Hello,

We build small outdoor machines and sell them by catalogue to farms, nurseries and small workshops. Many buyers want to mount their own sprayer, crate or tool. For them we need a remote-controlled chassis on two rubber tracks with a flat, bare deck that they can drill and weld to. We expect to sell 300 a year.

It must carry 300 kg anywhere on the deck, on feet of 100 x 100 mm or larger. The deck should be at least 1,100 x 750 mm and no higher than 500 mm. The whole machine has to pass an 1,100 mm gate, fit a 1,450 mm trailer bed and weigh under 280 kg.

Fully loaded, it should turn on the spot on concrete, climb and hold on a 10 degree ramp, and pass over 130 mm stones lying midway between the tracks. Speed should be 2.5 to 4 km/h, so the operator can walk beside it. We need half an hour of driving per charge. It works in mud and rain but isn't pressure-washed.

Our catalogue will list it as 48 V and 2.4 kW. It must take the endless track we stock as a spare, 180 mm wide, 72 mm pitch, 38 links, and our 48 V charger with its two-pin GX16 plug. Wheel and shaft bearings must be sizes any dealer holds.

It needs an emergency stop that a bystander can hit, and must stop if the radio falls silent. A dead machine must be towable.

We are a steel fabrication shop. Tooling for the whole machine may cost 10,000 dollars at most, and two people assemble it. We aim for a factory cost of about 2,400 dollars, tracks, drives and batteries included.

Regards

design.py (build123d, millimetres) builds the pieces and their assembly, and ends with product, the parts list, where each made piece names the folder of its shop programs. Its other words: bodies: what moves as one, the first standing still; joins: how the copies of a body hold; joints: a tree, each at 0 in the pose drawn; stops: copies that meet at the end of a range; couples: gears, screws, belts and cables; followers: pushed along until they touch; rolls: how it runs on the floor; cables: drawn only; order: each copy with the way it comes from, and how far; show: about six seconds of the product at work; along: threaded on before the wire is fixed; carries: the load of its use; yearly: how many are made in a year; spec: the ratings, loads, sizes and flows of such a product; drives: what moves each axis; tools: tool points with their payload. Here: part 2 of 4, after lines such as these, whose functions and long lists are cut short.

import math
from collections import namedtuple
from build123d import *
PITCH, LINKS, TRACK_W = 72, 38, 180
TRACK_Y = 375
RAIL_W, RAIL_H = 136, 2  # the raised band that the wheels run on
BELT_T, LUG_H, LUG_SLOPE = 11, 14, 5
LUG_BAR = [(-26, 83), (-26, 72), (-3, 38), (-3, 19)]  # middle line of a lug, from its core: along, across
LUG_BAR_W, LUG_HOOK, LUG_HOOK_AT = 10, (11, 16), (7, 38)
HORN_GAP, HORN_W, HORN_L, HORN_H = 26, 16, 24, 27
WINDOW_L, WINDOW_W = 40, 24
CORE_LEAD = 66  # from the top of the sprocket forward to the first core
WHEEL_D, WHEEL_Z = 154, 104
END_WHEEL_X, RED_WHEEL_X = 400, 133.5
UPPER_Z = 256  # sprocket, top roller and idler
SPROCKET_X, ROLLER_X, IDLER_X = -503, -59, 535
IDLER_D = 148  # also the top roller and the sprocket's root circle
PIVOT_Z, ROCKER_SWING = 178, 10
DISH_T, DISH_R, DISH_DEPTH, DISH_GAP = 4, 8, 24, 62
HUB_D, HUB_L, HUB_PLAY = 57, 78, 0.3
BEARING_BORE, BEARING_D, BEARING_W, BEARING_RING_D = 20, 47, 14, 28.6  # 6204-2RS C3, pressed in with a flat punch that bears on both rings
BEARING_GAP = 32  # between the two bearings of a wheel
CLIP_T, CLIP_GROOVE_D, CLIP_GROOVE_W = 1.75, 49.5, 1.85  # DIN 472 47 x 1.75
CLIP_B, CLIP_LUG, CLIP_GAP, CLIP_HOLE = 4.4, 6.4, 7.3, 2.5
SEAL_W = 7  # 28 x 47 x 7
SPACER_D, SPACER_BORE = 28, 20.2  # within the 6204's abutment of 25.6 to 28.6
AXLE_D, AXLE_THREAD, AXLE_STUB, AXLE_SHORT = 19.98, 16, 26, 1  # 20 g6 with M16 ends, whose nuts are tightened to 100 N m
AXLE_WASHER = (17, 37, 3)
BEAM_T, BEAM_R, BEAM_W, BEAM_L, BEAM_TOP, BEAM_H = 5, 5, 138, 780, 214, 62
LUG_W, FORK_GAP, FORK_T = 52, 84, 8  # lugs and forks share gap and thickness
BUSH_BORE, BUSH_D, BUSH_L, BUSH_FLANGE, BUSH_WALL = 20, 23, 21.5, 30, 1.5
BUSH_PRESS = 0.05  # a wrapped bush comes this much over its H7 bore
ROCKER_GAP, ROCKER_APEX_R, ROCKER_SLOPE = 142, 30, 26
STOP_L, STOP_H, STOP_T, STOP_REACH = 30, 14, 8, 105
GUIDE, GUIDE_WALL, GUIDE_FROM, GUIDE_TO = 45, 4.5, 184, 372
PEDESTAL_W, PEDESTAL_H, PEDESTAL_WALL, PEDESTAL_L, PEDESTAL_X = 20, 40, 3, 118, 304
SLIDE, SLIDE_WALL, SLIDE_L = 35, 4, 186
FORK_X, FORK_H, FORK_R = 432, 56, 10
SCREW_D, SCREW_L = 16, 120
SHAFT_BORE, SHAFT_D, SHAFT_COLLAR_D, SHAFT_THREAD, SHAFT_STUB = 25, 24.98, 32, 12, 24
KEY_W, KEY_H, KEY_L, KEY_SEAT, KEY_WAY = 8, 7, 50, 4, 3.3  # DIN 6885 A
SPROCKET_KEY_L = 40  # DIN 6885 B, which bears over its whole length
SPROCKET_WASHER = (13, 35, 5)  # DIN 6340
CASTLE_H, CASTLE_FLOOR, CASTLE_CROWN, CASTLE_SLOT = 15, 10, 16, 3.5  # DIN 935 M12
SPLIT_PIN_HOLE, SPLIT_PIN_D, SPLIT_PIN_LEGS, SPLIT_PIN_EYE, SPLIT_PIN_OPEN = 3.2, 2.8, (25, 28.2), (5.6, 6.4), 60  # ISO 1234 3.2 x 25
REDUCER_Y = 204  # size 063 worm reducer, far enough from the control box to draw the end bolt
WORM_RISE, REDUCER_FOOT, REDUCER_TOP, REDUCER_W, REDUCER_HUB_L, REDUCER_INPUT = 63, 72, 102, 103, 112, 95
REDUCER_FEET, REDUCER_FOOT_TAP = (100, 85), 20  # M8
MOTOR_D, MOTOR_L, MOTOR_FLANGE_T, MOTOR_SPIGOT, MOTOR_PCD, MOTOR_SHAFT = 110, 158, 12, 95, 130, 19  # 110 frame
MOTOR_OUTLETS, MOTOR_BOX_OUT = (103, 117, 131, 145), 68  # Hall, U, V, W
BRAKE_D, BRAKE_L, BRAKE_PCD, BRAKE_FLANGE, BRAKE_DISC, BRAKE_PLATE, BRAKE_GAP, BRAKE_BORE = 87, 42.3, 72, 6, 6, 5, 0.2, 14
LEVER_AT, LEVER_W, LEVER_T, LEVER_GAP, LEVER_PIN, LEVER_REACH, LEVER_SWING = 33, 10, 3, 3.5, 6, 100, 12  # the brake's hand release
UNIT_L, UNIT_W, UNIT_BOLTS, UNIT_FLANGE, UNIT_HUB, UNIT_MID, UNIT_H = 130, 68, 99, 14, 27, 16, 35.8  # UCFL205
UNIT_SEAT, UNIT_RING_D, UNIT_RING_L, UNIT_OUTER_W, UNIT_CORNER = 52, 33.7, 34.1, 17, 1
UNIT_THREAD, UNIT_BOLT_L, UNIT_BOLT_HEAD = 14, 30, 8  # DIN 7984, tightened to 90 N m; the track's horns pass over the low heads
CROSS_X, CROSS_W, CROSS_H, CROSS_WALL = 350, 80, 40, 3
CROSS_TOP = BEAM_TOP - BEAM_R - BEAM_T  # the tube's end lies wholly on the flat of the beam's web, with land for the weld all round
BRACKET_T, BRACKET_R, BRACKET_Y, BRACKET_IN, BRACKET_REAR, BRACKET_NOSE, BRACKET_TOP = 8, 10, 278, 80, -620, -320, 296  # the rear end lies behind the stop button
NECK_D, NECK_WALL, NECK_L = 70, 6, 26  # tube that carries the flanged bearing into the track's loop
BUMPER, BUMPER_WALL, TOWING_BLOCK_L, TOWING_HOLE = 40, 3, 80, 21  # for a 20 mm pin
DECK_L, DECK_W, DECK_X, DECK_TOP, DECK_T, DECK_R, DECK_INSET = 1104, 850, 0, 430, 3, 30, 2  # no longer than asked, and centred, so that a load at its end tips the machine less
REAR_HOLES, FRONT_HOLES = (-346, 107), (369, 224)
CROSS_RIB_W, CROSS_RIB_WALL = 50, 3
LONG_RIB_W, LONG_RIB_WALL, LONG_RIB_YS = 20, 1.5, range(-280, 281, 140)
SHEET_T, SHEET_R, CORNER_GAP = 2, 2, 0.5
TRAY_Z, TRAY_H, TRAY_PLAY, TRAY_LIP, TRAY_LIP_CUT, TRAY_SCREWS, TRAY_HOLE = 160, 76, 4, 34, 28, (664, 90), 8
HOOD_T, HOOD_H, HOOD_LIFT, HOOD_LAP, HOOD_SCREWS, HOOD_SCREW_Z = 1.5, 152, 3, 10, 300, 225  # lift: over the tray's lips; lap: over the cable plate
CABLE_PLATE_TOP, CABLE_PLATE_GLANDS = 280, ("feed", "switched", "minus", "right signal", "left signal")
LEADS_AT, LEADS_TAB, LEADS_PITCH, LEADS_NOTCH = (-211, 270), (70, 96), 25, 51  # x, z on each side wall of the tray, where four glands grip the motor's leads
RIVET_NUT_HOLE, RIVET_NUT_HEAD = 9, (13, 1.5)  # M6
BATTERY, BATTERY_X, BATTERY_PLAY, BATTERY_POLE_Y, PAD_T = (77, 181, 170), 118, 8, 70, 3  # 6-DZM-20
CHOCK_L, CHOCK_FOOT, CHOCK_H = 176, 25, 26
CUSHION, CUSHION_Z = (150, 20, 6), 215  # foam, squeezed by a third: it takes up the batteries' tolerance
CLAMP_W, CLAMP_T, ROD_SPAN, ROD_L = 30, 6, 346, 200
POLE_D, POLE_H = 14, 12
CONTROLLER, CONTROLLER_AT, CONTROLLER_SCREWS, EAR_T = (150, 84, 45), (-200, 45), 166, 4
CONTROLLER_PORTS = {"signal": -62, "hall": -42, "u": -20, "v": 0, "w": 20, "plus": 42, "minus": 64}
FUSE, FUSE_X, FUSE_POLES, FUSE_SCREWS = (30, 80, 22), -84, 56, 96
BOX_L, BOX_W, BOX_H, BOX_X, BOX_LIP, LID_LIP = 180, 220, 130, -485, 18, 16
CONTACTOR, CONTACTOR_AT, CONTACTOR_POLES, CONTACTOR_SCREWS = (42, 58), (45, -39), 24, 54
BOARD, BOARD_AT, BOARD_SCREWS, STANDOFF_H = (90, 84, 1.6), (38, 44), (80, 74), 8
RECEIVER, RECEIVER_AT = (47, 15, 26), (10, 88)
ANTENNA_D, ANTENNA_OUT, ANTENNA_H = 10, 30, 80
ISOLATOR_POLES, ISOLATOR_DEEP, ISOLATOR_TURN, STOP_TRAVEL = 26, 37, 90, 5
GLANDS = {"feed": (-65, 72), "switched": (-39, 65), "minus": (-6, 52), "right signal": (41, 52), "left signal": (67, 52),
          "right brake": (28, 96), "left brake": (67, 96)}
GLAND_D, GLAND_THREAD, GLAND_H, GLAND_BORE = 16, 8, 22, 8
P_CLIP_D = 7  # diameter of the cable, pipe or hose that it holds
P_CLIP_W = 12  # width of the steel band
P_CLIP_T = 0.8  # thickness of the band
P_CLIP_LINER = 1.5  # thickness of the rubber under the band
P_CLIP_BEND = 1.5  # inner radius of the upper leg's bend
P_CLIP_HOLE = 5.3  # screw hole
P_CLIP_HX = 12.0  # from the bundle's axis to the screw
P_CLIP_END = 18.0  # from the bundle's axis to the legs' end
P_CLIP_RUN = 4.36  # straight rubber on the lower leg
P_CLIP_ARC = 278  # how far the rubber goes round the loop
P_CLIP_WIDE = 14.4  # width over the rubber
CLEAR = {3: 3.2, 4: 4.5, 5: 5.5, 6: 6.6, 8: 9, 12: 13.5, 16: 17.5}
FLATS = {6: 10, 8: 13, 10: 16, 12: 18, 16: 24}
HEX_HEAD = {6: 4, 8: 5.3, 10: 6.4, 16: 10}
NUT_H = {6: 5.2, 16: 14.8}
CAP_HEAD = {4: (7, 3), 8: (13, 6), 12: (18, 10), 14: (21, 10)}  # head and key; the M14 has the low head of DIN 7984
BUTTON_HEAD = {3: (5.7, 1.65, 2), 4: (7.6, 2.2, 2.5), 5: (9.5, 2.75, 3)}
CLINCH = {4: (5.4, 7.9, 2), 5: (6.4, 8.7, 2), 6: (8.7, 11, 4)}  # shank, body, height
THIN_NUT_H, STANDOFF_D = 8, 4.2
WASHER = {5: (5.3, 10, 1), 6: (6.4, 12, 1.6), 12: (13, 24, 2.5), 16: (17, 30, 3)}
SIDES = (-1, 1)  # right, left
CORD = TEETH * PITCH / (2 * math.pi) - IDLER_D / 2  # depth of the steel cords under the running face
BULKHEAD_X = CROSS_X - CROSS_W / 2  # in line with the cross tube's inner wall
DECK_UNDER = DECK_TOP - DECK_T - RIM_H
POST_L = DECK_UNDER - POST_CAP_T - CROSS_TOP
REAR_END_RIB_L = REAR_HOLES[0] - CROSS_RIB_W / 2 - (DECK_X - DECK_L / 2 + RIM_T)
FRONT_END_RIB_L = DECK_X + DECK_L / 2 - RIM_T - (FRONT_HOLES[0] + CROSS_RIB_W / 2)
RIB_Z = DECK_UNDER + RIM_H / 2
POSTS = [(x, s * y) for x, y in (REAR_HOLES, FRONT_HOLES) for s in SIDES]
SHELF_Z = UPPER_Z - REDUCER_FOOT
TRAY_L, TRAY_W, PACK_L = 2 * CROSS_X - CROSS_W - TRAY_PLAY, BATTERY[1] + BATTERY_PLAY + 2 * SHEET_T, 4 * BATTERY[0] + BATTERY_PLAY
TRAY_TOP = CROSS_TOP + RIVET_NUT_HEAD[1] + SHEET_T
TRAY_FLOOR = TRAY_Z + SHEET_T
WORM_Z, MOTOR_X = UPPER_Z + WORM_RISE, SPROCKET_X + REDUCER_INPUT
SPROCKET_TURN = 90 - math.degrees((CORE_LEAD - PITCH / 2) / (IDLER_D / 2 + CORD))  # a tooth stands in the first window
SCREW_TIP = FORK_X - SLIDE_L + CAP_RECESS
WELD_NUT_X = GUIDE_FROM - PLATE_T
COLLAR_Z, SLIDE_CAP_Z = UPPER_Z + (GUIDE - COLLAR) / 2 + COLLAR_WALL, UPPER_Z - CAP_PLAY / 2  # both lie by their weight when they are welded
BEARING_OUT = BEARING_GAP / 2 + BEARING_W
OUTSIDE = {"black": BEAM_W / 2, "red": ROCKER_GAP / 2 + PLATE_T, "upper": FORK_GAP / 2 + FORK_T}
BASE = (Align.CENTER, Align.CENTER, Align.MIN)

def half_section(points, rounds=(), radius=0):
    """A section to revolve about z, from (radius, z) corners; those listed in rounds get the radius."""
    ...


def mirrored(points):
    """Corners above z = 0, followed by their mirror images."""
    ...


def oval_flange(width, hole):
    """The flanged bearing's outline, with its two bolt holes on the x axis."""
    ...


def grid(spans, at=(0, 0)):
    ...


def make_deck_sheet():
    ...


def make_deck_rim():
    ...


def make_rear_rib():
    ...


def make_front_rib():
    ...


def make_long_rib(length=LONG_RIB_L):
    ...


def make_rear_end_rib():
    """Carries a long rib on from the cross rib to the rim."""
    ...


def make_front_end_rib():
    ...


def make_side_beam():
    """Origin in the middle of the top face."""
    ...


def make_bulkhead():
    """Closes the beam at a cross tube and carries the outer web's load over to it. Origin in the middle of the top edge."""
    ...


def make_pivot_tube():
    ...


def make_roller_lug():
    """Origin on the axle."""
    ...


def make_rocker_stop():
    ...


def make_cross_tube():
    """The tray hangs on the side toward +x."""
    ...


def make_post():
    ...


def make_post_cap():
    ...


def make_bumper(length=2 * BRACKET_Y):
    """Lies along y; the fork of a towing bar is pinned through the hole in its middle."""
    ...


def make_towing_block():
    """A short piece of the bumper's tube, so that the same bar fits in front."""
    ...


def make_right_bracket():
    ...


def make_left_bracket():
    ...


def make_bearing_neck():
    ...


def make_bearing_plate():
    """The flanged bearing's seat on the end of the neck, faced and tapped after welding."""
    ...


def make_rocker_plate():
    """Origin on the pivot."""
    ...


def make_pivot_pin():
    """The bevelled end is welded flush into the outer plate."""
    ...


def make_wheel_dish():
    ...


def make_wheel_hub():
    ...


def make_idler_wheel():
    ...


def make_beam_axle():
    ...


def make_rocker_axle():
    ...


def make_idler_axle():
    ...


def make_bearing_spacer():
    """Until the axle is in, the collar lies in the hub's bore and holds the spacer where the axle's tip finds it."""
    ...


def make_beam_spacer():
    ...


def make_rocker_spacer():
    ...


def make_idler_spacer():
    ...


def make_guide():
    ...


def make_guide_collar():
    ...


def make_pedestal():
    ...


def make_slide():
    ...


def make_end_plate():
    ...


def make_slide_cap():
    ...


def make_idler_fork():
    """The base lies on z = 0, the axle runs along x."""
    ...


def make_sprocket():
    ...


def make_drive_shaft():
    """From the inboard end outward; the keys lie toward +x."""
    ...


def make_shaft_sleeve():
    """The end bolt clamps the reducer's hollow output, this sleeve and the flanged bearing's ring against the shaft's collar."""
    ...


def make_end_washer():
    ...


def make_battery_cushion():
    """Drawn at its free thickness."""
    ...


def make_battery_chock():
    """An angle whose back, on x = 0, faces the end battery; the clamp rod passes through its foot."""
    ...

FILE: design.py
# ---- Rubber track, bought
LOOP = [((SPROCKET_X, UPPER_Z), IDLER_D / 2), ((IDLER_X, UPPER_Z), IDLER_D / 2), ((END_WHEEL_X, WHEEL_Z), WHEEL_D / 2), ((-END_WHEEL_X, WHEEL_Z), WHEEL_D / 2)]


def run_normals():
    """For each straight run, from the upper one on, the angle of its outward normal."""
    angles = []
    for (a, ra), (b, rb) in zip(LOOP, LOOP[1:] + LOOP[:1]):
        heading = math.atan2(b[1] - a[1], b[0] - a[0])
        angles.append(heading + math.acos((ra - rb) / math.dist(a, b)))
    return angles


def on_wheel(k, angle, depth):
    (x, z), r = LOOP[k % 4]
    return x + (r + depth) * math.cos(angle), z + (r + depth) * math.sin(angle)


def loop_face(depth):
    """All that lies inside the track at that depth under its running face."""
    n = run_normals()
    with BuildSketch() as loop:
        with BuildLine():
            for k in range(4):
                wrap = (n[k] - n[(k + 1) % 4]) % math.tau
                Line(on_wheel(k, n[k], depth), on_wheel(k + 1, n[k], depth))
                ThreePointArc(*[on_wheel(k + 1, n[k] - wrap * f, depth) for f in (0, 0.5, 1)])
        make_face()
    return loop.sketch


def link_places(lead):
    """One place a pitch on the running face: x along the track, z outward."""
    n, legs = run_normals(), []
    for k in range(4):
        wrap = (n[k] - n[(k + 1) % 4]) % math.tau
        legs += [(k, 0, math.dist(on_wheel(k, n[k], 0), on_wheel(k + 1, n[k], 0))), (k, wrap, wrap * (LOOP[(k + 1) % 4][1] + CORD))]
    total, places = sum(leg[2] for leg in legs), []
    for link in range(LINKS):
        s = (lead + link * total / LINKS) % total
        for k, wrap, length in legs:
            if s <= length:
                break
            s -= length
        angle = n[k] - wrap * s / length
        along = Vector(math.sin(angle), 0, -math.cos(angle))
        x, z = on_wheel(k + 1 if wrap else k, angle, 0)
        places.append(Plane(Vector(x, 0, z) + along * (0 if wrap else s), along, (math.cos(angle), 0, math.sin(angle))).location)
    return places


def tread_lugs(lead):
    """The two hooked lugs of each link."""
    top, sunk = RAIL_H + BELT_T + LUG_H, RAIL_H + BELT_T - 5
    middle = (LUG_BAR[0][0] + LUG_BAR[-1][0]) / 2
    with BuildPart() as lug:
        for z, grow in ((sunk, LUG_SLOPE), (top + 0.5, 0)):
            line = [(x - middle, y) for x, y in LUG_BAR]
            line[0], line[-1] = (line[0][0], line[0][1] + grow), (line[-1][0], line[-1][1] - grow)
            half = LUG_BAR_W / 2 + 1.4 * grow
            with BuildSketch(Plane.XY.offset(z)):
                with BuildLine():
                    Polyline(*[(x - half, y) for x, y in line], *[(x + half, y) for x, y in reversed(line)], close=True)
                make_face()
        loft(ruled=True)
        for z, grow in ((sunk - 2, 2 * LUG_SLOPE), (top - 1, 0)):
            with BuildSketch(Plane.XY.offset(z)):
                with Locations((LUG_HOOK_AT[0] - middle - 2, LUG_HOOK_AT[1] + grow / 4)):
                    Rectangle(LUG_HOOK[0] + grow / 2, LUG_HOOK[1] + 1.5 * grow)
        loft(ruled=True)
        mirror(about=Plane.XZ)
    return [place * lug.part for place in link_places(lead + middle)]


def make_track():
    """In its place in x and z, about its centre plane."""
    with BuildPart() as horns:
        with BuildSketch(Plane.XY.offset(RAIL_H + 2)):
            with Locations((0, (HORN_GAP + HORN_W) / 2)):
                Rectangle(HORN_L, HORN_W)
        with BuildSketch(Plane.XY.offset(-HORN_H)):
            with Locations((0, (HORN_GAP + HORN_W) / 2 - 1)):
                Rectangle(HORN_L / 2, HORN_W / 2)
        loft(ruled=True)
        mirror(about=Plane.XZ)
    with BuildPart() as track:
        extrude(Plane.XZ * (loop_face(RAIL_H + BELT_T) - loop_face(RAIL_H)), TRACK_W / 2, both=True)
        extrude(Plane.XZ * (loop_face(RAIL_H) - loop_face(0)), RAIL_W / 2, both=True)
        add([*tread_lugs(CORE_LEAD), *[place * horns.part for place in link_places(CORE_LEAD)]])
        extrude(Plane.XZ * loop_face(RAIL_H + BELT_T + LUG_H), TRACK_W, both=True, mode=Mode.INTERSECT)  # the crowns follow the bends
        with Locations(*link_places(CORE_LEAD - PITCH / 2)):
            Box(WINDOW_L, WINDOW_W, 3 * BELT_T, mode=Mode.SUBTRACT)
    return track.part


# ---- Bearings, seals and fasteners, bought
def make_ring(bore, outside, height):
    with BuildPart() as ring:
        Cylinder(outside / 2, height, align=BASE)
        Hole(bore / 2)
    return ring.part


def make_bearing_inner():
    return make_ring(BEARING_BORE, BEARING_RING_D, BEARING_W)


def make_bearing_outer():
    r, land, ring = BEARING_RING_D / 2 + 0.05, BEARING_D / 2 - 3.5, BEARING_D / 2
    with BuildPart() as outer:  # balls and seals lie a little deep
        revolve(half_section([(r, 0.3), (land, 0.3), (land, 0), (ring, 0), (ring, BEARING_W), (land, BEARING_W), (land, BEARING_W - 0.3), (r, BEARING_W - 0.3)]))
    return outer.part


def make_seal(shaft, outside):
    """The air side lies on z = 0."""
    r, out = shaft / 2, outside / 2
    with BuildPart() as seal:
        revolve(half_section([(r + 1.5, 0), (out, 0), (out, SEAL_W), (out - 2, SEAL_W), (out - 2, 2), (r + 2.5, 2), (r + 2.5, 6.5), (r + 1.5, 6.5), (r, 5), (r + 1.5, 2)]))
    return seal.part


def make_circlip():
    outer = CLIP_GROOVE_D / 2
    with BuildPart() as clip:
        with BuildSketch():
            Circle(outer + CLIP_B)
            with Locations((0, -0.2 * CLIP_B)):
                Circle(outer - 0.8 * CLIP_B, mode=Mode.SUBTRACT)
            with Locations((0, -outer)):
                Rectangle(CLIP_GAP + 4 * CLIP_HOLE, 2 * CLIP_LUG)
                Rectangle(CLIP_GAP, 2 * outer, mode=Mode.SUBTRACT)
            Circle(outer, mode=Mode.INTERSECT)
            with Locations(*[(s * (CLIP_GAP / 2 + CLIP_HOLE), CLIP_LUG - CLIP_HOLE - outer + 0.5) for s in SIDES]):
                Circle(CLIP_HOLE / 2, mode=Mode.SUBTRACT)
        extrude(amount=CLIP_T)
    return clip.part


def make_bush():
    r, out, low = BUSH_BORE / 2, (BUSH_D + BUSH_PRESS) / 2, BUSH_WALL - BUSH_L
    with BuildPart() as bush:
        revolve(half_section([(r, low), (out - 0.3, low), (out, low + 0.6), (out, 0), (BUSH_FLANGE / 2, 0), (BUSH_FLANGE / 2, BUSH_WALL), (r + 0.5, BUSH_WALL), (r, BUSH_WALL - 0.5)]))
    return bush.part


def make_key():
    with BuildPart() as key:
        with BuildSketch():
            SlotOverall(KEY_L, KEY_W)
        extrude(amount=KEY_H)
    return key.part


def make_sprocket_key():
    with BuildPart() as key:
        Box(SPROCKET_KEY_L, KEY_W, KEY_H, align=BASE)
    return key.part


def hexagon(flats, height):
    r, corner = flats / 2, flats / math.sqrt(3)
    bevel = 0.8 * (corner - r)
    with BuildPart() as body:
        with BuildSketch():
            RegularPolygon(corner, 6)
        extrude(amount=height)
        revolve(half_section([(0, 0), (r - 0.1, 0), (corner + 0.1, bevel), (corner + 0.1, height - bevel), (r - 0.1, height), (0, height)]), mode=Mode.INTERSECT)
    return body.part


def shank(thread, length):
    r, tip = thread / 2, min(0.6, 0.12 * thread)
    return half_section([(0, 0), (r, 0), (r, tip - length), (r - tip, -length), (0, -length)])


def make_nut(thread, height):
    with BuildPart() as nut:
        add(hexagon(FLATS[thread], height))
        Hole(thread / 2)
    return nut.part


def make_lock_nut(thread):
    r, low = FLATS[thread] / 2, NUT_H[thread]
    with BuildPart() as nut:
        add(hexagon(FLATS[thread], low))
        revolve(half_section([(0, low), (0.94 * r, low), (0.8 * r, low + 0.3 * thread), (0, low + 0.3 * thread)]))
        Hole(thread / 2)
    return nut.part


def make_castle_nut():
    with BuildPart() as nut:
        add(hexagon(FLATS[SHAFT_THREAD], CASTLE_FLOOR))
        Cylinder(CASTLE_CROWN / 2, CASTLE_H, align=BASE)
        with BuildSketch(*[Plane.YZ.rotated((0, 0, turn)) for turn in (0, 60, 120)]), Locations((0, CASTLE_H)):
            SlotOverall(2 * (CASTLE_H - CASTLE_FLOOR), CASTLE_SLOT, rotation=90)
        extrude(amount=CASTLE_CROWN, both=True, mode=Mode.SUBTRACT)
        Hole(SHAFT_THREAD / 2)
    return nut.part


def make_split_pin():
    """The eye's foot lies on z = 0; the legs run down through the nut's crown and are bent apart behind it."""
    gap, turn = 0.01 * SPLIT_PIN_D, math.radians(SPLIT_PIN_OPEN)
    r, h = (SPLIT_PIN_EYE[0] - SPLIT_PIN_D) / 2 + gap, SPLIT_PIN_EYE[1] - SPLIT_PIN_EYE[0] / 2  # the eye's inside and its centre
    r_foot = (h * h + gap * gap - r * r) / (2 * (r - gap))
    x, z = (r_foot + gap) * r / (r_foot + r), r_foot * h / (r_foot + r)
    with BuildPart() as pin:
        for side, length in zip((1, -1), SPLIT_PIN_LEGS):
            with BuildSketch() as wire:  # half round, the flat inside
                Circle(SPLIT_PIN_D / 2)
                with Locations((side * (gap - SPLIT_PIN_D), 0)):
                    Rectangle(2 * SPLIT_PIN_D, 2 * SPLIT_PIN_D, mode=Mode.SUBTRACT)
            bent, tail = (side * (gap + SPLIT_PIN_D * (1 - math.cos(turn))), -CASTLE_CROWN - SPLIT_PIN_D * math.sin(turn)), length - CASTLE_CROWN - SPLIT_PIN_D * turn
            with BuildLine(Plane.XZ) as leg:
                Line((side * gap, 0), (side * gap, -CASTLE_CROWN))
                TangentArc((side * gap, -CASTLE_CROWN), bent, tangent=(0, -1))
                Line(bent, (bent[0] + side * tail * math.sin(turn), bent[1] - tail * math.cos(turn)))
            sweep(wire.sketch, path=leg.line)
        with BuildLine(Plane.XZ) as eye:
            foot = TangentArc((-gap, 0), (-x, z), tangent=(0, 1))
            crown = TangentArc((-x, z), (x, z), tangent=foot % 1)
            TangentArc((x, z), (gap, 0), tangent=crown % 1)
        sweep(wire.sketch, path=eye.line)
    return pin.part


def make_dome_nut():
    d, r = AXLE_THREAD, 0.475 * FLATS[AXLE_THREAD]
    with BuildPart() as nut:
        add(hexagon(FLATS[d], 0.8 * d))
        with BuildSketch(Plane.XZ):
            with BuildLine():
                Polyline((0, 2 * d), (0, 0.8 * d), (r, 0.8 * d), (r, 2 * d - r))
                RadiusArc((r, 2 * d - r), (0, 2 * d), -r)
            make_face()
        revolve()
        Cylinder(d / 2, 1.2 * d, align=BASE, mode=Mode.SUBTRACT)
    return nut.part


def make_hex_bolt(thread, length):
    with BuildPart() as bolt:
        add(hexagon(FLATS[thread], HEX_HEAD[thread]))
        revolve(shank(thread, length))
    return bolt.part


def make_cap_screw(thread, length, low_head=None):
    head, key = CAP_HEAD[thread]
    high = low_head or thread
    with BuildPart() as screw:
        Cylinder(head / 2, high, align=BASE)
        chamfer(screw.edges().group_by(Axis.Z)[-1], 0.1 * high)
        revolve(shank(thread, length))
        with BuildSketch(Plane.XY.offset(high)):
            RegularPolygon(key / 2, 6, major_radius=False)
        extrude(amount=-0.55 * high, mode=Mode.SUBTRACT)
    return screw.part


def make_button_screw(thread, length):
    head, high, key = BUTTON_HEAD[thread]
    with BuildPart() as screw:
        with BuildSketch(Plane.XZ):
            with BuildLine():
                Polyline((0.7 * key, high), (0, high), (0, 0), (head / 2, 0), (head / 2, 0.15 * high))
                RadiusArc((head / 2, 0.15 * high), (0.7 * key, high), -0.6 * head)
            make_face()
        revolve()
        revolve(shank(thread, length))
        with BuildSketch(Plane.XY.offset(high)):
            RegularPolygon(key / 2, 6, major_radius=False)
        extrude(amount=-0.6 * high, mode=Mode.SUBTRACT)
    return screw.part


def make_clinch_nut(thread):
    neck, body, high = CLINCH[thread]
    with BuildPart() as nut:
        revolve(half_section([(thread / 2, -0.9), (neck / 2, -0.9), (neck / 2, 0), (body / 2, 0), (body / 2, high), (thread / 2, high)]))
    return nut.part


def make_rivet_nut():
    """Drawn as sold; the collar that setting raises behind the wall is left off."""
    r, head, high = RIVET_NUT_HOLE / 2, RIVET_NUT_HEAD[0] / 2, RIVET_NUT_HEAD[1]
    with BuildPart() as nut:
        revolve(half_section([(3, -16.5), (r - 0.4, -16.5), (r, -16.1), (r, 0), (head, 0), (head, high), (3.6, high), (3.6, -10), (3, -10)]))
    return nut.part


def make_p_clip_band():
    r, b = P_CLIP_D / 2 + P_CLIP_LINER + P_CLIP_T / 2, P_CLIP_BEND + P_CLIP_T / 2  # to the middle of the band: the loop, the upper leg's bend
    zl, zu = r + P_CLIP_T / 2, 1.5 * P_CLIP_T + 0.2
    fall = math.asin((zl - zu - b) / (r + b))
    xb = (r + b) * math.cos(fall)
    deg = math.degrees(fall)
    with BuildPart() as band:
        with BuildLine(Plane.XZ) as path:
            Line((P_CLIP_END, P_CLIP_T / 2), (0, P_CLIP_T / 2))
            CenterArc((0, zl), r, -90, -270 - deg)
            CenterArc((xb, zu + b), b, 180 - deg, 90 + deg)
            Line((xb, zu), (P_CLIP_END, zu))
        with BuildSketch(Plane(origin=(P_CLIP_END, 0, P_CLIP_T / 2), x_dir=(0, 1, 0), z_dir=(-1, 0, 0))):
            Rectangle(P_CLIP_W, P_CLIP_T)
        sweep(path=path.line)
        with Locations((P_CLIP_HX, 0)):
            Cylinder(P_CLIP_HOLE / 2, 10, mode=Mode.SUBTRACT)
        fillet(band.edges().filter_by(Axis.Z).group_by(Axis.X)[-1], 0.4 * P_CLIP_W)  # the legs' rounded ends
    return band.part


def make_p_clip_liner():
    r = P_CLIP_D / 2 + P_CLIP_LINER  # the band's inside
    zl = r + P_CLIP_T
    with BuildPart() as liner:
        with BuildSketch(Plane.YZ) as channel:  # a channel that grips the band's edges
            with Locations((0, (P_CLIP_T + P_CLIP_LINER - 0.8) / 2)):
                Rectangle(P_CLIP_WIDE, P_CLIP_T + P_CLIP_LINER + 0.8)
            with Locations((0, P_CLIP_T / 2)):
                Rectangle(P_CLIP_W + 0.1, P_CLIP_T + 0.1, mode=Mode.SUBTRACT)
            with Locations((0, -0.5)):
                Rectangle(P_CLIP_W - 4, 1.2, mode=Mode.SUBTRACT)
        extrude(amount=P_CLIP_RUN)
        revolve(channel.sketch, axis=Axis((0, 0, zl), (0, 1, 0)), revolution_arc=P_CLIP_ARC)
        split(bisect_by=Plane.XY)  # the screw presses the lips flat on the face below
    return liner.part


def make_rod():
    with BuildPart() as rod:
        revolve(shank(6, ROD_L))
    return rod.part


def make_gland():
    r = GLAND_D / 2
    with BuildPart() as gland:
        with BuildSketch():
            RegularPolygon(19 / 2, 6, major_radius=False)
        extrude(amount=4)
        revolve(half_section([(0, -GLAND_THREAD), (r, -GLAND_THREAD), (r, 7), (r + 2, 7), (r + 2, GLAND_H - 4), (r - 1, GLAND_H), (0, GLAND_H)]))
        Hole(GLAND_BORE / 2)
    return gland.part


def make_unit_housing():
    with BuildPart() as housing:
        extrude(oval_flange(UNIT_W, 16), UNIT_FLANGE)
        with Locations((0, 0, UNIT_FLANGE)):
            Cone(UNIT_W / 2 - 2, 0.46 * UNIT_W, UNIT_HUB - UNIT_FLANGE, align=BASE)
        with Locations(Pos(0, 0, UNIT_FLANGE + 7) * Rot(0, 0, -50) * Rot(0, 90, 0)):
            Cylinder(3.5, UNIT_W / 2 + 8, align=BASE)  # grease nipple
        with Locations((0, 0, UNIT_MID)):
            Sphere(UNIT_SEAT / 2 + 0.05, mode=Mode.SUBTRACT)
        Cylinder(0.43 * UNIT_W, 0.7 * UNIT_FLANGE, mode=Mode.SUBTRACT)
    return housing.part


def make_unit_outer_ring():
    with BuildPart() as ring:
        with Locations((0, 0, UNIT_MID)):
            Sphere(UNIT_SEAT / 2)
            Cylinder(UNIT_SEAT, UNIT_OUTER_W, mode=Mode.INTERSECT)
            Hole(UNIT_RING_D / 2 + 0.05)
    return ring.part


def make_unit_inner_ring():
    with BuildPart() as ring:
        with Locations((0, 0, UNIT_H - UNIT_RING_L)):
            add(make_ring(SHAFT_BORE, UNIT_RING_D, UNIT_RING_L))
        chamfer([e for e in ring.edges().filter_by(GeomType.CIRCLE) if math.isclose(e.radius, SHAFT_BORE / 2)], UNIT_CORNER)
        with Locations((0, 0, UNIT_H - 5)), PolarLocations(UNIT_RING_D / 2, 2, 120, 240):
            Cylinder(1.7, 5, rotation=(0, 90, 0), mode=Mode.SUBTRACT)  # sockets of the grub screws
    return ring.part


# ---- Reducer, motor and brake, bought
OUTPUT_BEARING, OUTPUT_BEARING_AT, OUTPUT_SEAL_D = (40, 68, 15), 24, 62  # 6008
INPUT_BEARING, INPUT_BEARING_AT = (30, 55, 13), -45  # 6006; places along the worm count from the motor's flange
TAIL_BEARING_AT, MOTOR_BEARINGS_AT = -160, (5, 130)
WORM_D, WORM_WHEEL_D, STATOR, STATOR_AT = 30, 95, (56, 98, 70), 40
RUNNING = 0.04  # play in the rings of a bought unit
LIP_GRIP = 0.6  # an oil seal's lip is this much smaller than its shaft


def make_reducer_case():
    """Origin on the output axis, which runs along y; the motor's flange faces +x."""
    worm = Plane((REDUCER_INPUT, 0, WORM_RISE), x_dir=(0, 1, 0), z_dir=(1, 0, 0))
    half, seat = REDUCER_W / 2, OUTPUT_BEARING_AT + OUTPUT_BEARING[2]
    with BuildPart() as case:
        with BuildSketch(Plane.XZ):
            RectangleRounded(2 * REDUCER_FOOT, 2 * REDUCER_FOOT, 8)
        extrude(amount=half, both=True)
        with BuildSketch(Plane.XZ.offset(half), Plane.XZ.offset(8 - half)):  # pockets round the bearing bosses
            RectangleRounded(2 * REDUCER_FOOT - 14, 2 * REDUCER_FOOT - 44, 6)
            Circle(46, mode=Mode.SUBTRACT)
        extrude(amount=-8, mode=Mode.SUBTRACT)
        with Locations((0, 0, WORM_RISE)):
            Box(2 * REDUCER_FOOT, 76, 2 * (REDUCER_TOP - WORM_RISE))
        with Locations((0, 0, REDUCER_TOP)), GridLocations(0, 12, 1, 6):
            Box(2 * REDUCER_FOOT - 40, 6, 10, mode=Mode.SUBTRACT)  # cooling ribs
        with Locations((REDUCER_FOOT - 10, 0, REDUCER_TOP)):
            Cylinder(6, 10, align=BASE)  # vent plug
        Cylinder(40, REDUCER_HUB_L - 3, rotation=(90, 0, 0))
        with BuildSketch(worm):
            RectangleRounded(MOTOR_D, MOTOR_D, 8)
            with PolarLocations(MOTOR_PCD / 2, 4, 45):
                Circle(8 / 2, mode=Mode.SUBTRACT)  # M8
        extrude(amount=-14)
        with Locations(worm.offset(-30)):
            Cylinder(36, 16, align=BASE)
        with Locations(worm.offset(-REDUCER_INPUT - REDUCER_FOOT)):
            Cylinder(26, 3)  # cap over the worm's tail
        wheel_room = [(WORM_WHEEL_D / 2 + 6, OUTPUT_BEARING_AT - 2), (30, OUTPUT_BEARING_AT - 2), (30, OUTPUT_BEARING_AT), (OUTPUT_BEARING[1] / 2, OUTPUT_BEARING_AT),
                      (OUTPUT_BEARING[1] / 2, seat), (OUTPUT_SEAL_D / 2, seat), (OUTPUT_SEAL_D / 2, REDUCER_HUB_L), (0, REDUCER_HUB_L)]
        revolve(Rot(90, 0, 0) * half_section(mirrored(wheel_room)), Axis.Y, mode=Mode.SUBTRACT)
        front, tail = INPUT_BEARING_AT + INPUT_BEARING[2], TAIL_BEARING_AT + BEARING_W
        worm_room = [(0, 0), (MOTOR_SPIGOT / 2, 0), (MOTOR_SPIGOT / 2, -4), (BEARING_D / 2, -4), (BEARING_D / 2, front), (INPUT_BEARING[1] / 2, front), (INPUT_BEARING[1] / 2, INPUT_BEARING_AT),
                     (20, INPUT_BEARING_AT), (20, tail), (BEARING_D / 2, tail), (BEARING_D / 2, TAIL_BEARING_AT), (20, TAIL_BEARING_AT), (20, TAIL_BEARING_AT - 2), (0, TAIL_BEARING_AT - 2)]
        revolve(worm.location * half_section(worm_room), Axis(worm.origin, worm.z_dir), mode=Mode.SUBTRACT)
        with Locations(*[(x, y, -REDUCER_FOOT) for x, y in grid(REDUCER_FEET)]):
            Cylinder(8 / 2, REDUCER_FOOT_TAP, align=BASE, mode=Mode.SUBTRACT)  # M8
    return case.part


def make_worm_wheel():
    r, end = OUTPUT_BEARING[0] / 2 - RUNNING / 2, REDUCER_HUB_L / 2
    with BuildPart() as wheel:  # the teeth are not drawn
        revolve(half_section(mirrored([(WORM_WHEEL_D / 2, 13), (24, 13), (24, OUTPUT_BEARING_AT), (r, OUTPUT_BEARING_AT), (r, end), (SHAFT_BORE / 2 + 1, end), (SHAFT_BORE / 2, end - 1)])))
        Box(SHAFT_BORE / 2 + KEY_WAY, KEY_W, REDUCER_HUB_L, align=(Align.MIN, Align.CENTER, Align.CENTER), mode=Mode.SUBTRACT)
    return wheel.part


def make_worm():
    nose, tail = INPUT_BEARING[0] / 2 - RUNNING / 2, BEARING_BORE / 2 - RUNNING / 2
    with BuildPart() as worm:  # the thread is not drawn
        revolve(half_section([(MOTOR_SHAFT / 2, -5), (nose, -5), (nose, INPUT_BEARING_AT), (17, INPUT_BEARING_AT), (17, -50), (12.5, -50), (12.5, 28 - REDUCER_INPUT), (WORM_D / 2, 25 - REDUCER_INPUT),
                              (WORM_D / 2, -25 - REDUCER_INPUT), (12.5, -28 - REDUCER_INPUT), (12.5, TAIL_BEARING_AT + BEARING_W), (tail, TAIL_BEARING_AT + BEARING_W), (tail, TAIL_BEARING_AT), (0, TAIL_BEARING_AT), (0, -42), (MOTOR_SHAFT / 2, -42)]))
        Box(MOTOR_SHAFT / 2 + 2.8, 6, 2 * 42, align=(Align.MIN, Align.CENTER, Align.CENTER), mode=Mode.SUBTRACT)
    return worm.part


def make_motor_case():
    """The flange's face lies on z = 0 and the leads leave toward +x."""
    front, rear = MOTOR_BEARINGS_AT
    with BuildPart() as case:
        Cylinder(MOTOR_D / 2, MOTOR_L, align=BASE)
        with Locations((0, 0, MOTOR_L / 2)), PolarLocations(MOTOR_D / 2, 21, 37.5, 300):
            Box(6, 6, MOTOR_L - 50, mode=Mode.SUBTRACT)  # cooling grooves
        with BuildSketch():
            RectangleRounded(MOTOR_D, MOTOR_D, 8)
            with PolarLocations(MOTOR_PCD / 2, 4, 45):
                Circle(CLEAR[8] / 2, mode=Mode.SUBTRACT)
        extrude(amount=MOTOR_FLANGE_T)
        Cylinder(MOTOR_SPIGOT / 2 - 0.02, 2 * 3)
        with Locations((MOTOR_D / 2, 0, sum(MOTOR_OUTLETS) / 4)):
            Box(14, 30, 62)
        with Locations(*[(MOTOR_D / 2, 0, z) for z in MOTOR_OUTLETS]):
            Cylinder(5.5, MOTOR_BOX_OUT - MOTOR_D / 2, rotation=(0, 90, 0), align=BASE)  # keyed sockets
        room = [(0, -3), (11, -3), (11, front - 1), (20, front - 1), (20, front), (BEARING_D / 2, front), (BEARING_D / 2, front + BEARING_W), (STATOR[1] / 2, front + BEARING_W), (STATOR[1] / 2, rear),
                (BEARING_D / 2, rear), (BEARING_D / 2, rear + BEARING_W), (20, rear + BEARING_W), (20, rear + BEARING_W + 1), (8, rear + BEARING_W + 1), (8, MOTOR_L), (0, MOTOR_L)]
        revolve(half_section(room), mode=Mode.SUBTRACT)
        with Locations((0, 0, MOTOR_L)), PolarLocations(BRAKE_PCD / 2, 3, 60):
            Hole(4 / 2, 12)  # M4
    return case.part


def make_motor_stator():
    """Laminations, winding heads and the three Hall sensors."""
    bore, out, high = STATOR[0] / 2, STATOR[1] / 2, STATOR[2] / 2
    with BuildPart() as stator:
        revolve(half_section(mirrored([(bore, high), (bore + 4, high), (bore + 4, high + 14), (out - 4, high + 14), (out - 4, high), (out, high)])))
        with Locations((0, 0, high + 2)), PolarLocations(bore + 2.5, 3, 0, 90):
            Box(3, 4, 4)
    return stator.part


def make_motor_rotor():
    front, rear = MOTOR_BEARINGS_AT
    r, magnet, tail = BEARING_BORE / 2 - RUNNING / 2, STATOR[0] / 2 - 0.8, MOTOR_L + BRAKE_FLANGE + 18
    with BuildPart() as rotor:
        revolve(half_section([(0, -40), (MOTOR_SHAFT / 2 - 1, -40), (MOTOR_SHAFT / 2, -39), (MOTOR_SHAFT / 2, 0), (r, 0), (r, front + BEARING_W), (13, front + BEARING_W), (13, STATOR_AT), (magnet, STATOR_AT),
                              (magnet, STATOR_AT + STATOR[2] + 4), (13, STATOR_AT + STATOR[2] + 4), (13, rear), (r, rear), (r, rear + BEARING_W), (BRAKE_BORE / 2, rear + BEARING_W), (BRAKE_BORE / 2, tail), (0, tail)]))
        with Locations((MOTOR_SHAFT / 2 - 0.5, 0, -22)):
            Box(6, 6, 30)  # key
        with Locations((BRAKE_BORE / 2 - 0.5, 0, tail - 9)):
            Box(5, 5, 16)  # key
    return rotor.part


def make_brake_body():
    low = BRAKE_FLANGE + BRAKE_DISC + BRAKE_PLATE + BRAKE_GAP
    with BuildPart() as body:
        Cylinder(BRAKE_D / 2, BRAKE_FLANGE, align=BASE)
        with Locations((0, 0, low)):
            Cylinder(BRAKE_D / 2, BRAKE_L - low, align=BASE)
        with PolarLocations(BRAKE_PCD / 2, 3, 60):
            Cylinder(8 / 2, low, align=BASE)
            Hole(4.3 / 2)
        Hole(25 / 2)
        with Locations((0, 0, LEVER_AT)), GridLocations(0, BRAKE_D, 1, 2):
            Cylinder((LEVER_PIN + RUNNING) / 2, 2 * LEVER_PIN, rotation=(90, 0, 0), mode=Mode.SUBTRACT)
    return body.part


def make_brake_lever():
    """A yoke on two pins, with its handle toward +x. Swung away from the motor it draws the plate off the disc and latches there; the draw bolts are left off."""
    r = BRAKE_D / 2 + LEVER_GAP
    with BuildPart() as lever:
        Cylinder(r + LEVER_T, LEVER_W)
        Hole(r)
        split(bisect_by=Plane.YZ.offset(-LEVER_PIN))
        with GridLocations(0, BRAKE_D, 1, 2):
            Cylinder(LEVER_PIN / 2, 2 * LEVER_GAP + LEVER_T, rotation=(90, 0, 0))
        with Locations((r, 0, 0)):
            Cylinder(4, LEVER_REACH - r, rotation=(0, 90, 0), align=BASE)
        with Locations((LEVER_REACH, 0, 0)):
            Sphere(10)
    return lever.part


def make_brake_plate():
    """Drawn released: the coil holds it off the disc."""
    with BuildPart() as plate:
        with Locations((0, 0, BRAKE_FLANGE + BRAKE_DISC + BRAKE_GAP)):
            add(make_ring(25, BRAKE_D - 1, BRAKE_PLATE))
        with PolarLocations(BRAKE_PCD / 2, 3, 60):
            Cylinder(8.4 / 2, BRAKE_L, align=BASE, mode=Mode.SUBTRACT)
    return plate.part


def make_brake_disc():
    with BuildPart() as disc:
        with Locations((0, 0, BRAKE_FLANGE + BRAKE_GAP / 2)):
            Cylinder(BRAKE_PCD / 2 - 5, BRAKE_DISC, align=BASE)
            Cylinder(24 / 2, 18, align=BASE)
            Hole(BRAKE_BORE / 2)
            Box(BRAKE_BORE / 2 + 2.3, 5, 18, align=(Align.MIN, Align.CENTER, Align.MIN), mode=Mode.SUBTRACT)
    return disc.part


def make_brake_plug():
    with BuildPart() as cap:
        revolve(half_section([(0, -5), (12.5, -5), (12.5, 0), (14.5, 0), (14.5, 1.5), (0, 1.5)]))
    return cap.part


# ---- Electric units, bought
def pole():
    """A terminal with its screw and ring lug."""
    with BuildPart() as terminal:
        Cylinder(POLE_D / 2, POLE_H - 3, align=BASE)
        with BuildSketch():
            RegularPolygon(5, 6)
        extrude(amount=POLE_H)
    return terminal.part


def eared_case(size, screws, thread):
    """A case with a screw ear on each side in y."""
    with BuildPart() as case:
        with BuildSketch():
            RectangleRounded(*size[:2], 3)
        extrude(amount=size[2])
        with BuildSketch():
            SlotCenterToCenter(screws, 3 * thread, rotation=90)
            with GridLocations(0, screws, 1, 2):
                Circle(CLEAR[thread] / 2, mode=Mode.SUBTRACT)
        extrude(amount=EAR_T)
    return case.part


def make_battery():
    with BuildPart() as battery:
        with BuildSketch():
            RectangleRounded(*BATTERY[:2], 4)
        extrude(amount=BATTERY[2])
        with Locations(*[(0, s * BATTERY_POLE_Y, BATTERY[2]) for s in SIDES]):
            add(pole())
    return battery.part


def make_controller():
    length, width, high = CONTROLLER
    with BuildPart() as controller:
        add(eared_case((width, length, high), CONTROLLER_SCREWS, 5), rotation=(0, 0, 90))
        with Locations(*[(0, s * width / 2, z) for s in SIDES for z in range(9, high - 4, 7)]):
            Box(length, 10, 4, mode=Mode.SUBTRACT)  # fins
        for port, x in CONTROLLER_PORTS.items():
            with Locations((x, 0, high)):
                if port in ("signal", "hall"):
                    Box(12, 22, POLE_H, align=BASE)  # keyed socket
                else:
                    add(pole())
    return controller.part


def make_main_fuse():
    with BuildPart() as fuse:
        add(eared_case(FUSE, FUSE_SCREWS, 5))
        with Locations(*[(0, s * FUSE_POLES / 2, FUSE[2]) for s in SIDES]):
            add(pole())
        with Locations((0, 0, FUSE[2])):
            Box(20, 30, 8, align=BASE)
    return fuse.part


def make_contactor():
    d, high = CONTACTOR
    with BuildPart() as contactor:
        add(eared_case((d, d, high), CONTACTOR_SCREWS, 4))
        with Locations(*[(s * CONTACTOR_POLES / 2, 0, high) for s in SIDES]):
            add(pole())
    return contactor.part


def make_terminal_unit(size, screws, ways):
    """A case with two rows of screw terminals on its top."""
    with BuildPart() as unit:
        add(eared_case(size, screws, 4))
        with Locations((0, 0, size[2])), GridLocations(size[0] - 14, (size[1] - 14) / (ways - 1), 2, ways):
            Box(9, 9, 5, align=BASE)
    return unit.part


def make_receiver():
    with BuildPart() as receiver:
        Box(*RECEIVER)
        fillet(receiver.edges().filter_by(Axis.Y), 3)
    return receiver.part


def make_panel_nut(thread, flats, high):
    with BuildPart() as nut:
        with Locations((0, 0, -SHEET_T - high)):
            add(hexagon(flats, high))
        Hole(thread / 2)
    return nut.part


def make_stop_body():
    with BuildPart() as body:
        revolve(half_section([(0, -13), (11, -13), (11, 0), (14.75, 0), (14.75, 11), (9.2, 11), (9.2, 5), (0, 5)], [4], 1.2))
    return body.part


def make_stop_head():
    with BuildPart() as head:
        revolve(half_section([(0, 5 + STOP_TRAVEL), (9, 5 + STOP_TRAVEL), (9, 20), (20, 20), (20, 39), (0, 39)], [4], 9.5))
    return head.part


def make_stop_contacts():
    with BuildPart() as contacts:
        with Locations((0, 0, -16)):
            Box(29.5, 29.5, 6)
        with Locations((0, 0, -33)):
            Box(9.7, 38, 28)
        with Locations((0, 0, -47)), GridLocations(0, 28, 1, 2):
            Cylinder(3.2, 3, mode=Mode.SUBTRACT)  # terminal screws
    return contacts.part


def make_isolator():
    """Goes in from behind the panel; its two studs lie along x."""
    with BuildPart() as isolator:
        revolve(half_section([(0, -ISOLATOR_DEEP), (25, -ISOLATOR_DEEP), (25, -SHEET_T), (10, -SHEET_T), (10, 16), (5, 16), (5, 11), (7.5, 11), (7.5, 8), (0, 8)]))
        with Locations((0, 0, 8)):
            Box(14.5, 3.5, 8, align=BASE, mode=Mode.SUBTRACT)  # way in for the key's bayonet
        with Locations(*[Location((s * ISOLATOR_POLES / 2, 0, -ISOLATOR_DEEP), (180, 0, 0)) for s in SIDES]):
            add(pole())
    return isolator.part


def make_isolator_key():
    with BuildPart() as key:
        with Locations((0, 0, 8)):
            Cylinder(4.9, 10, align=BASE)
            Box(3, 14, 2.9, align=BASE)  # bayonet
        with BuildSketch(Plane.XY.offset(18)):
            SlotOverall(44, 11, rotation=90)
        extrude(amount=16)
    return key.part


def make_charge_socket():
    with BuildPart() as socket:
        revolve(half_section([(0, -14), (8, -14), (8, 0), (9.5, 0), (9.5, 2), (8, 2), (8, 8), (6.3, 8), (6.3, -2), (0, -2)]))
        with Locations((0, 0, -7)), GridLocations(7, 0, 2, 1):
            Cylinder(1.25, 24)  # pins and solder cups
    return socket.part


def make_socket_cap():
    with BuildPart() as cap:
        revolve(half_section([(7.8, 2), (9.8, 2), (9.8, 10), (0, 10), (0, 8), (7.8, 8)], [2], 1.5))
    return cap.part


def make_antenna():
    """The elbow stands the rod upright, along y, so that it radiates to all sides."""
    r = ANTENNA_D / 2
    with BuildPart() as antenna:
        revolve(half_section([(0, -11), (3, -11), (3, 0), (r, 0), (r, 14), (r - 1, 16), (r - 1, ANTENNA_OUT), (0, ANTENNA_OUT)]))
        with Locations(Location((0, -r, ANTENNA_OUT), (-90, 0, 0))):
            Cone(r, r - 1, ANTENNA_H + r, align=BASE)
        fillet(antenna.edges().filter_by(GeomType.CIRCLE).sort_by(Axis.Y)[-1], 3)
    return antenna.part


# ---- Places
def frame_at(origin, z_dir, x_dir):
    return Plane(origin, x_dir, z_dir).location


def facing(way, x, y, z):
    """The piece's z points along way * y and its y points up."""
    return frame_at((x, y, z), (0, way, 0), (-way, 0, 0))


def lengthwise(x, y, z, way=1):
    """The piece's z points along way * x and its y points up."""
    return frame_at((x, y, z), (way, 0, 0), (0, way, 0))


def downward(x, y, z):
    return Location((x, y, z), (180, 0, 0))


Station = namedtuple("Station", "name kind side x z carrier")
HAND = {-1: "right", 1: "left"}
BLACK = [Station(f"{HAND[s]} {end} wheel", "black", s, i * END_WHEEL_X, WHEEL_Z, "frame") for s in SIDES for i, end in zip(SIDES, ("rear", "front"))]
RED = [Station(f"{HAND[s]} {end} rocker wheel", "red", s, i * RED_WHEEL_X, WHEEL_Z, f"{HAND[s]} rocker") for s in SIDES for i, end in zip(SIDES, ("rear", "front"))]
UPPER = [Station(f"{HAND[s]} {name}", "upper", s, x, UPPER_Z, f"{HAND[s]} fork" if name == "idler" else "frame") for s in SIDES for name, x in (("top roller", ROLLER_X), ("idler", IDLER_X))]
STATIONS = BLACK + RED + UPPER


def on_axle(w, way, out):
    return facing(way, w.x, w.side * TRACK_Y + way * out, w.z)


def both_ends(stations, out):
    return [on_axle(w, way, out) for w in stations for way in SIDES]


def outboard(w, out):
    return on_axle(w, w.side, OUTSIDE[w.kind] + out)


def on_shaft(side, y):
    """On the sprocket's axis, z outward, x toward the keys."""
    turn = math.radians(SPROCKET_TURN)
    return frame_at((SPROCKET_X, side * y, UPPER_Z), (0, side, 0), (math.cos(turn), 0, math.sin(turn)))


def in_keyway(side, y):
    """On a keyway's floor, x along the shaft."""
    return on_shaft(side, y) * Rot(0, 90, 0) * Pos(0, 0, SHAFT_BORE / 2 - KEY_SEAT)


def on_neck(side, y):
    """On the sprocket's axis, z outward, x forward: the grease nipples point away from the track's bend."""
    return frame_at((SPROCKET_X, side * y, UPPER_Z), (0, side, 0), (1, 0, 0))


def on_motor(side, along=0):
    """On the worm's axis, z forward from the motor's flange, x down: the sockets shed water."""
    return frame_at((MOTOR_X + along, side * REDUCER_Y, WORM_Z), (1, 0, 0), (0, 0, -1))


def stop_place(side, end):
    """Where the inner rocker plate's upper edge lies at the end of its swing."""
    return facing(-side, 0, side * (TRACK_Y - BEAM_W / 2), PIVOT_Z) * Rot(0, 0, -end * (ROCKER_SLOPE - ROCKER_SWING)) * Pos(end * STOP_REACH, ROCKER_APEX_R + STOP_H / 2)


def in_box(x, y, z):
    return BOX_X + x, y, SHELF_Z + z


def rear_wall(at):
    return lengthwise(*in_box(-BOX_L / 2, *at), way=-1)


def cushion_places():
    """Two on each wall of the tray, then one on each chock."""
    return [*[facing(-s, BATTERY_X + i * BATTERY[0], s * (TRAY_W / 2 - SHEET_T), CUSHION_Z) for s in SIDES for i in SIDES],
            *[lengthwise(BATTERY_X + i * PACK_L / 2, 0, TRAY_FLOOR + CHOCK_H - CUSHION[1] / 2 - 1, -i) for i in SIDES]]


def gland_places():
    """In the control box's front wall, then facing them in the cable plate, then four in each side wall of the tray."""
    return [*[lengthwise(*in_box(BOX_L / 2, *at)) for at in GLANDS.values()], *[lengthwise(-TRAY_L / 2, *in_box(0, *GLANDS[name])[1:], -1) for name in CABLE_PLATE_GLANDS],
            *[facing(s, x, s * TRAY_W / 2, z) for s in SIDES for x, z in grid([LEADS_PITCH] * 2, LEADS_AT)]]


def hood_screw_places(y):
    return [facing(s, i * HOOD_SCREWS / 2, s * y, HOOD_SCREW_Z) for s in SIDES for i in SIDES]


TRAY_SEATS = [(x, y, TRAY_TOP + SHEET_T * (x < 0)) for x, y in grid(TRAY_SCREWS)]  # the rear screws hold the cable plate too
FLIP = Rot(180, 0, 0)

if __name__ == "__main__":
    beam, lug, dish, hub, clip = make_side_beam(), make_roller_lug(), make_wheel_dish(), make_wheel_hub(), make_circlip()
    rim, long_rib, pivot_tube, rocker_stop, cross_tube = make_deck_rim(), make_long_rib(), make_pivot_tube(), make_rocker_stop(), make_cross_tube()
    bulkhead, rear_end_rib, front_end_rib = make_bulkhead(), make_rear_end_rib(), make_front_end_rib()
    post, post_cap, rocker_plate, pivot_pin, bush = make_post(), make_post_cap(), make_rocker_plate(), make_pivot_pin(), make_bush()
    guide, collar, end_plate, pedestal = make_guide(), make_guide_collar(), make_end_plate(), make_pedestal()
    slide, slide_cap, fork, idler_wheel = make_slide(), make_slide_cap(), make_idler_fork(), make_idler_wheel()
    inner_ring, outer_ring, wheel_seal = make_bearing_inner(), make_bearing_outer(), make_seal(SPACER_D, BEARING_D)
    beam_axle, rocker_axle, idler_axle = make_beam_axle(), make_rocker_axle(), make_idler_axle()
    bearing_spacer, beam_spacer, rocker_spacer, idler_spacer = make_bearing_spacer(), make_beam_spacer(), make_rocker_spacer(), make_idler_spacer()
    axle_washer, thin_nut, dome_nut, axle_nut = make_ring(*AXLE_WASHER), make_nut(16, THIN_NUT_H), make_dome_nut(), make_lock_nut(16)
    plain_nut, tension_screw, pivot_washer = make_nut(16, NUT_H[16]), make_hex_bolt(SCREW_D, SCREW_L), make_ring(*WASHER[16])
    track, sprocket, shaft, key = make_track(), make_sprocket(), make_drive_shaft(), make_key()
    sleeve, split_pin, sprocket_key, neck, bearing_plate = make_shaft_sleeve(), make_split_pin(), make_sprocket_key(), make_bearing_neck(), make_bearing_plate()
    sprocket_washer, sprocket_nut, end_washer, end_bolt = make_ring(*SPROCKET_WASHER), make_castle_nut(), make_end_washer(), make_hex_bolt(10, 25)
    unit_housing, unit_outer, unit_inner, unit_bolt = make_unit_housing(), make_unit_outer_ring(), make_unit_inner_ring(), make_cap_screw(UNIT_THREAD, UNIT_BOLT_L, UNIT_BOLT_HEAD)
    reducer_case, worm_wheel, worm, foot_bolt = make_reducer_case(), make_worm_wheel(), make_worm(), make_hex_bolt(8, 25)
    output_bearing, output_seal = make_ring(*OUTPUT_BEARING), make_seal(OUTPUT_BEARING[0] - LIP_GRIP, OUTPUT_SEAL_D)
    input_bearing, input_seal, small_bearing = make_ring(*INPUT_BEARING), make_seal(INPUT_BEARING[0] - LIP_GRIP, BEARING_D), make_ring(BEARING_BORE, BEARING_D, BEARING_W)
    motor_case, stator, rotor, motor_screw = make_motor_case(), make_motor_stator(), make_motor_rotor(), make_cap_screw(8, 25)
    brake_body, brake_plate, brake_disc, brake_screw = make_brake_body(), make_brake_plate(), make_brake_disc(), make_cap_screw(4, 50)
    brake_ring, brake_plug, brake_lever = make_ring(BRAKE_D, BRAKE_D + 3, 20), make_brake_plug(), make_brake_lever()
    deck_screw, deck_washer, tray_screw, box_bolt = make_cap_screw(12, 20), make_ring(*WASHER[12]), make_hex_bolt(6, 25), make_hex_bolt(6, 16)
    rivet_nut, tray_washer, cushion = make_rivet_nut(), make_ring(*WASHER[6]), make_battery_cushion()
    clip_band, clip_liner, clip_washer, clip_screw = make_p_clip_band(), make_p_clip_liner(), make_ring(*WASHER[5]), make_button_screw(5, 8)
    battery, controller, rod, rod_nut = make_battery(), make_controller(), make_rod(), make_lock_nut(6)
    chock, chock_nut = make_battery_chock(), make_nut(6, NUT_H[6])
    cable_gland, gland_nut, hood_screw = make_gland(), make_panel_nut(GLAND_D, 21, 5), make_button_screw(5, 6)
    clinch, standoff = {d: make_clinch_nut(d) for d in CLINCH}, make_ring(3, STANDOFF_D, STANDOFF_H)
    m5_screw, m4_screw, lid_screw, m3_screw = make_button_screw(5, 10), make_button_screw(4, 10), make_button_screw(4, 8), make_button_screw(3, 6)

    assembly = Compound(children=[
        *[Location((0, s * TRACK_Y, BEAM_TOP)) * beam for s in SIDES],  # Side beam
        *[lengthwise(i * BULKHEAD_X, s * TRACK_Y, BEAM_TOP - BEAM_T, i) * bulkhead for s in SIDES for i in SIDES],  # Bulkhead
        *[facing(s, 0, s * TRACK_Y, PIVOT_Z) * pivot_tube for s in SIDES],  # Pivot tube
        *[place * lug for place in both_ends(UPPER[::2], FORK_GAP / 2)],  # Roller lug
        *[stop_place(s, end) * rocker_stop for s in SIDES for end in SIDES],  # Rocker stop
        *[lengthwise(PEDESTAL_X - PEDESTAL_L / 2, s * TRACK_Y + way * (GUIDE + PEDESTAL_W) / 2, BEAM_TOP + PEDESTAL_H / 2) * pedestal for s in SIDES for way in SIDES],  # Pedestal
        *[lengthwise(GUIDE_FROM, s * TRACK_Y, UPPER_Z) * guide for s in SIDES],  # Guide
        *[lengthwise(GUIDE_FROM, s * TRACK_Y, COLLAR_Z) * collar for s in SIDES],  # Guide collar
        *[lengthwise(WELD_NUT_X, s * TRACK_Y, UPPER_Z) * end_plate for s in SIDES],  # End plate
        *[lengthwise(WELD_NUT_X, s * TRACK_Y, UPPER_Z, -1) * plain_nut for s in SIDES],  # Guide nut
        *[Location((i * CROSS_X, 0, CROSS_TOP - CROSS_H / 2), (0, 0, 90 + 90 * i)) * cross_tube for i in SIDES],  # Cross tube
        *[Location((x, y, CROSS_TOP)) * post for x, y in POSTS],  # Post
        *[Location((x, y, CROSS_TOP + POST_L)) * post_cap for x, y in POSTS],  # Post cap
        Location((SPROCKET_X, 0, SHELF_Z)) * make_right_bracket(),  # Right bracket-1
        Location((SPROCKET_X, 0, SHELF_Z)) * make_left_bracket(),  # Left bracket-1
        Location((BRACKET_REAR - BUMPER / 2, 0, SHELF_Z - BRACKET_T / 2)) * make_bumper(),  # Bumper-1
        Location((CROSS_X + (CROSS_W + BUMPER) / 2, 0, CROSS_TOP - CROSS_H / 2)) * make_towing_block(),  # Towing block-1

        *[on_neck(s, BRACKET_Y) * neck for s in SIDES],  # Bearing neck
        *[on_neck(s, BRACKET_Y + NECK_L) * bearing_plate for s in SIDES],  # Bearing plate

        Location((DECK_X, 0, DECK_TOP - DECK_T)) * make_deck_sheet(),  # Deck sheet-1
        *[Location((DECK_X, 0, RIB_Z), (0, 0, turn)) * rim for turn in (0, 180)],  # Deck rim
        Location((REAR_HOLES[0], 0, RIB_Z)) * make_rear_rib(),  # Rear rib-1
        Location((FRONT_HOLES[0], 0, RIB_Z)) * make_front_rib(),  # Front rib-1
        *[Location(((REAR_HOLES[0] + FRONT_HOLES[0]) / 2, y, RIB_Z)) * long_rib for y in LONG_RIB_YS],  # Long rib
        *[Location((REAR_HOLES[0] - (CROSS_RIB_W + REAR_END_RIB_L) / 2, y, RIB_Z)) * rear_end_rib for y in LONG_RIB_YS],  # Rear end rib
        *[Location((FRONT_HOLES[0] + (CROSS_RIB_W + FRONT_END_RIB_L) / 2, y, RIB_Z)) * front_end_rib for y in LONG_RIB_YS],  # Front end rib
        *[Location((x, y, DECK_UNDER + CROSS_RIB_WALL)) * deck_washer for x, y in POSTS],  # Deck washer
        *[Location((x, y, DECK_UNDER + CROSS_RIB_WALL + WASHER[12][2])) * deck_screw for x, y in POSTS],  # Deck screw

        *[facing(way, 0, s * TRACK_Y + way * BEAM_W / 2, PIVOT_Z) * bush for s in SIDES for way in SIDES],  # Rocker bush
        *[facing(way, 0, s * TRACK_Y + way * ROCKER_GAP / 2, PIVOT_Z) * rocker_plate for s in SIDES for way in (s, -s)],  # Rocker plate
        *[facing(-s, 0, s * TRACK_Y, PIVOT_Z) * pivot_pin for s in SIDES],  # Pivot pin
        *[facing(-s, 0, s * (TRACK_Y - OUTSIDE["red"]), PIVOT_Z) * pivot_washer for s in SIDES],  # Pivot washer
        *[facing(-s, 0, s * (TRACK_Y - OUTSIDE["red"] - WASHER[16][2]), PIVOT_Z) * axle_nut for s in SIDES],  # Pivot nut

        *[lengthwise(FORK_X - SLIDE_L, s * TRACK_Y, UPPER_Z) * slide for s in SIDES],  # Slide
        *[lengthwise(SCREW_TIP, s * TRACK_Y, SLIDE_CAP_Z) * slide_cap for s in SIDES],  # Slide cap
        *[lengthwise(FORK_X, s * TRACK_Y, UPPER_Z) * fork for s in SIDES],  # Idler fork
        *[lengthwise(SCREW_TIP - SCREW_L, s * TRACK_Y, UPPER_Z, -1) * tension_screw for s in SIDES],  # Tension screw
        *[lengthwise(WELD_NUT_X - NUT_H[16], s * TRACK_Y, UPPER_Z, -1) * thin_nut for s in SIDES],  # Lock nut

        *[on_axle(w, 1, 0) * hub for w in BLACK],  # Black hub
        *[on_axle(w, 1, 0) * hub for w in RED],  # Red hub
        *[place * dish for place in both_ends(BLACK, DISH_GAP / 2)],  # Black dish
        *[place * dish for place in both_ends(RED, DISH_GAP / 2)],  # Red dish
        *[on_axle(w, 1, 0) * idler_wheel for w in UPPER],  # Idler wheel
        *[place * clip for place in both_ends(STATIONS, BEARING_GAP / 2 - CLIP_T)],  # Circlip
        *[place * outer_ring for place in both_ends(STATIONS, BEARING_GAP / 2)],  # Bearing outer ring
        *[place * inner_ring for place in both_ends(STATIONS, BEARING_GAP / 2)],  # Bearing inner ring
        *[place * FLIP * wheel_seal for place in both_ends(STATIONS, HUB_L / 2 - 1)],  # Wheel seal
        *[on_axle(w, 1, -BEARING_GAP / 2) * bearing_spacer for w in STATIONS],  # Bearing spacer
        *[place * beam_spacer for place in both_ends(BLACK, BEARING_OUT)],  # Beam spacer
        *[place * rocker_spacer for place in both_ends(RED, BEARING_OUT)],  # Rocker spacer
        *[place * idler_spacer for place in both_ends(UPPER, BEARING_OUT)],  # Idler spacer
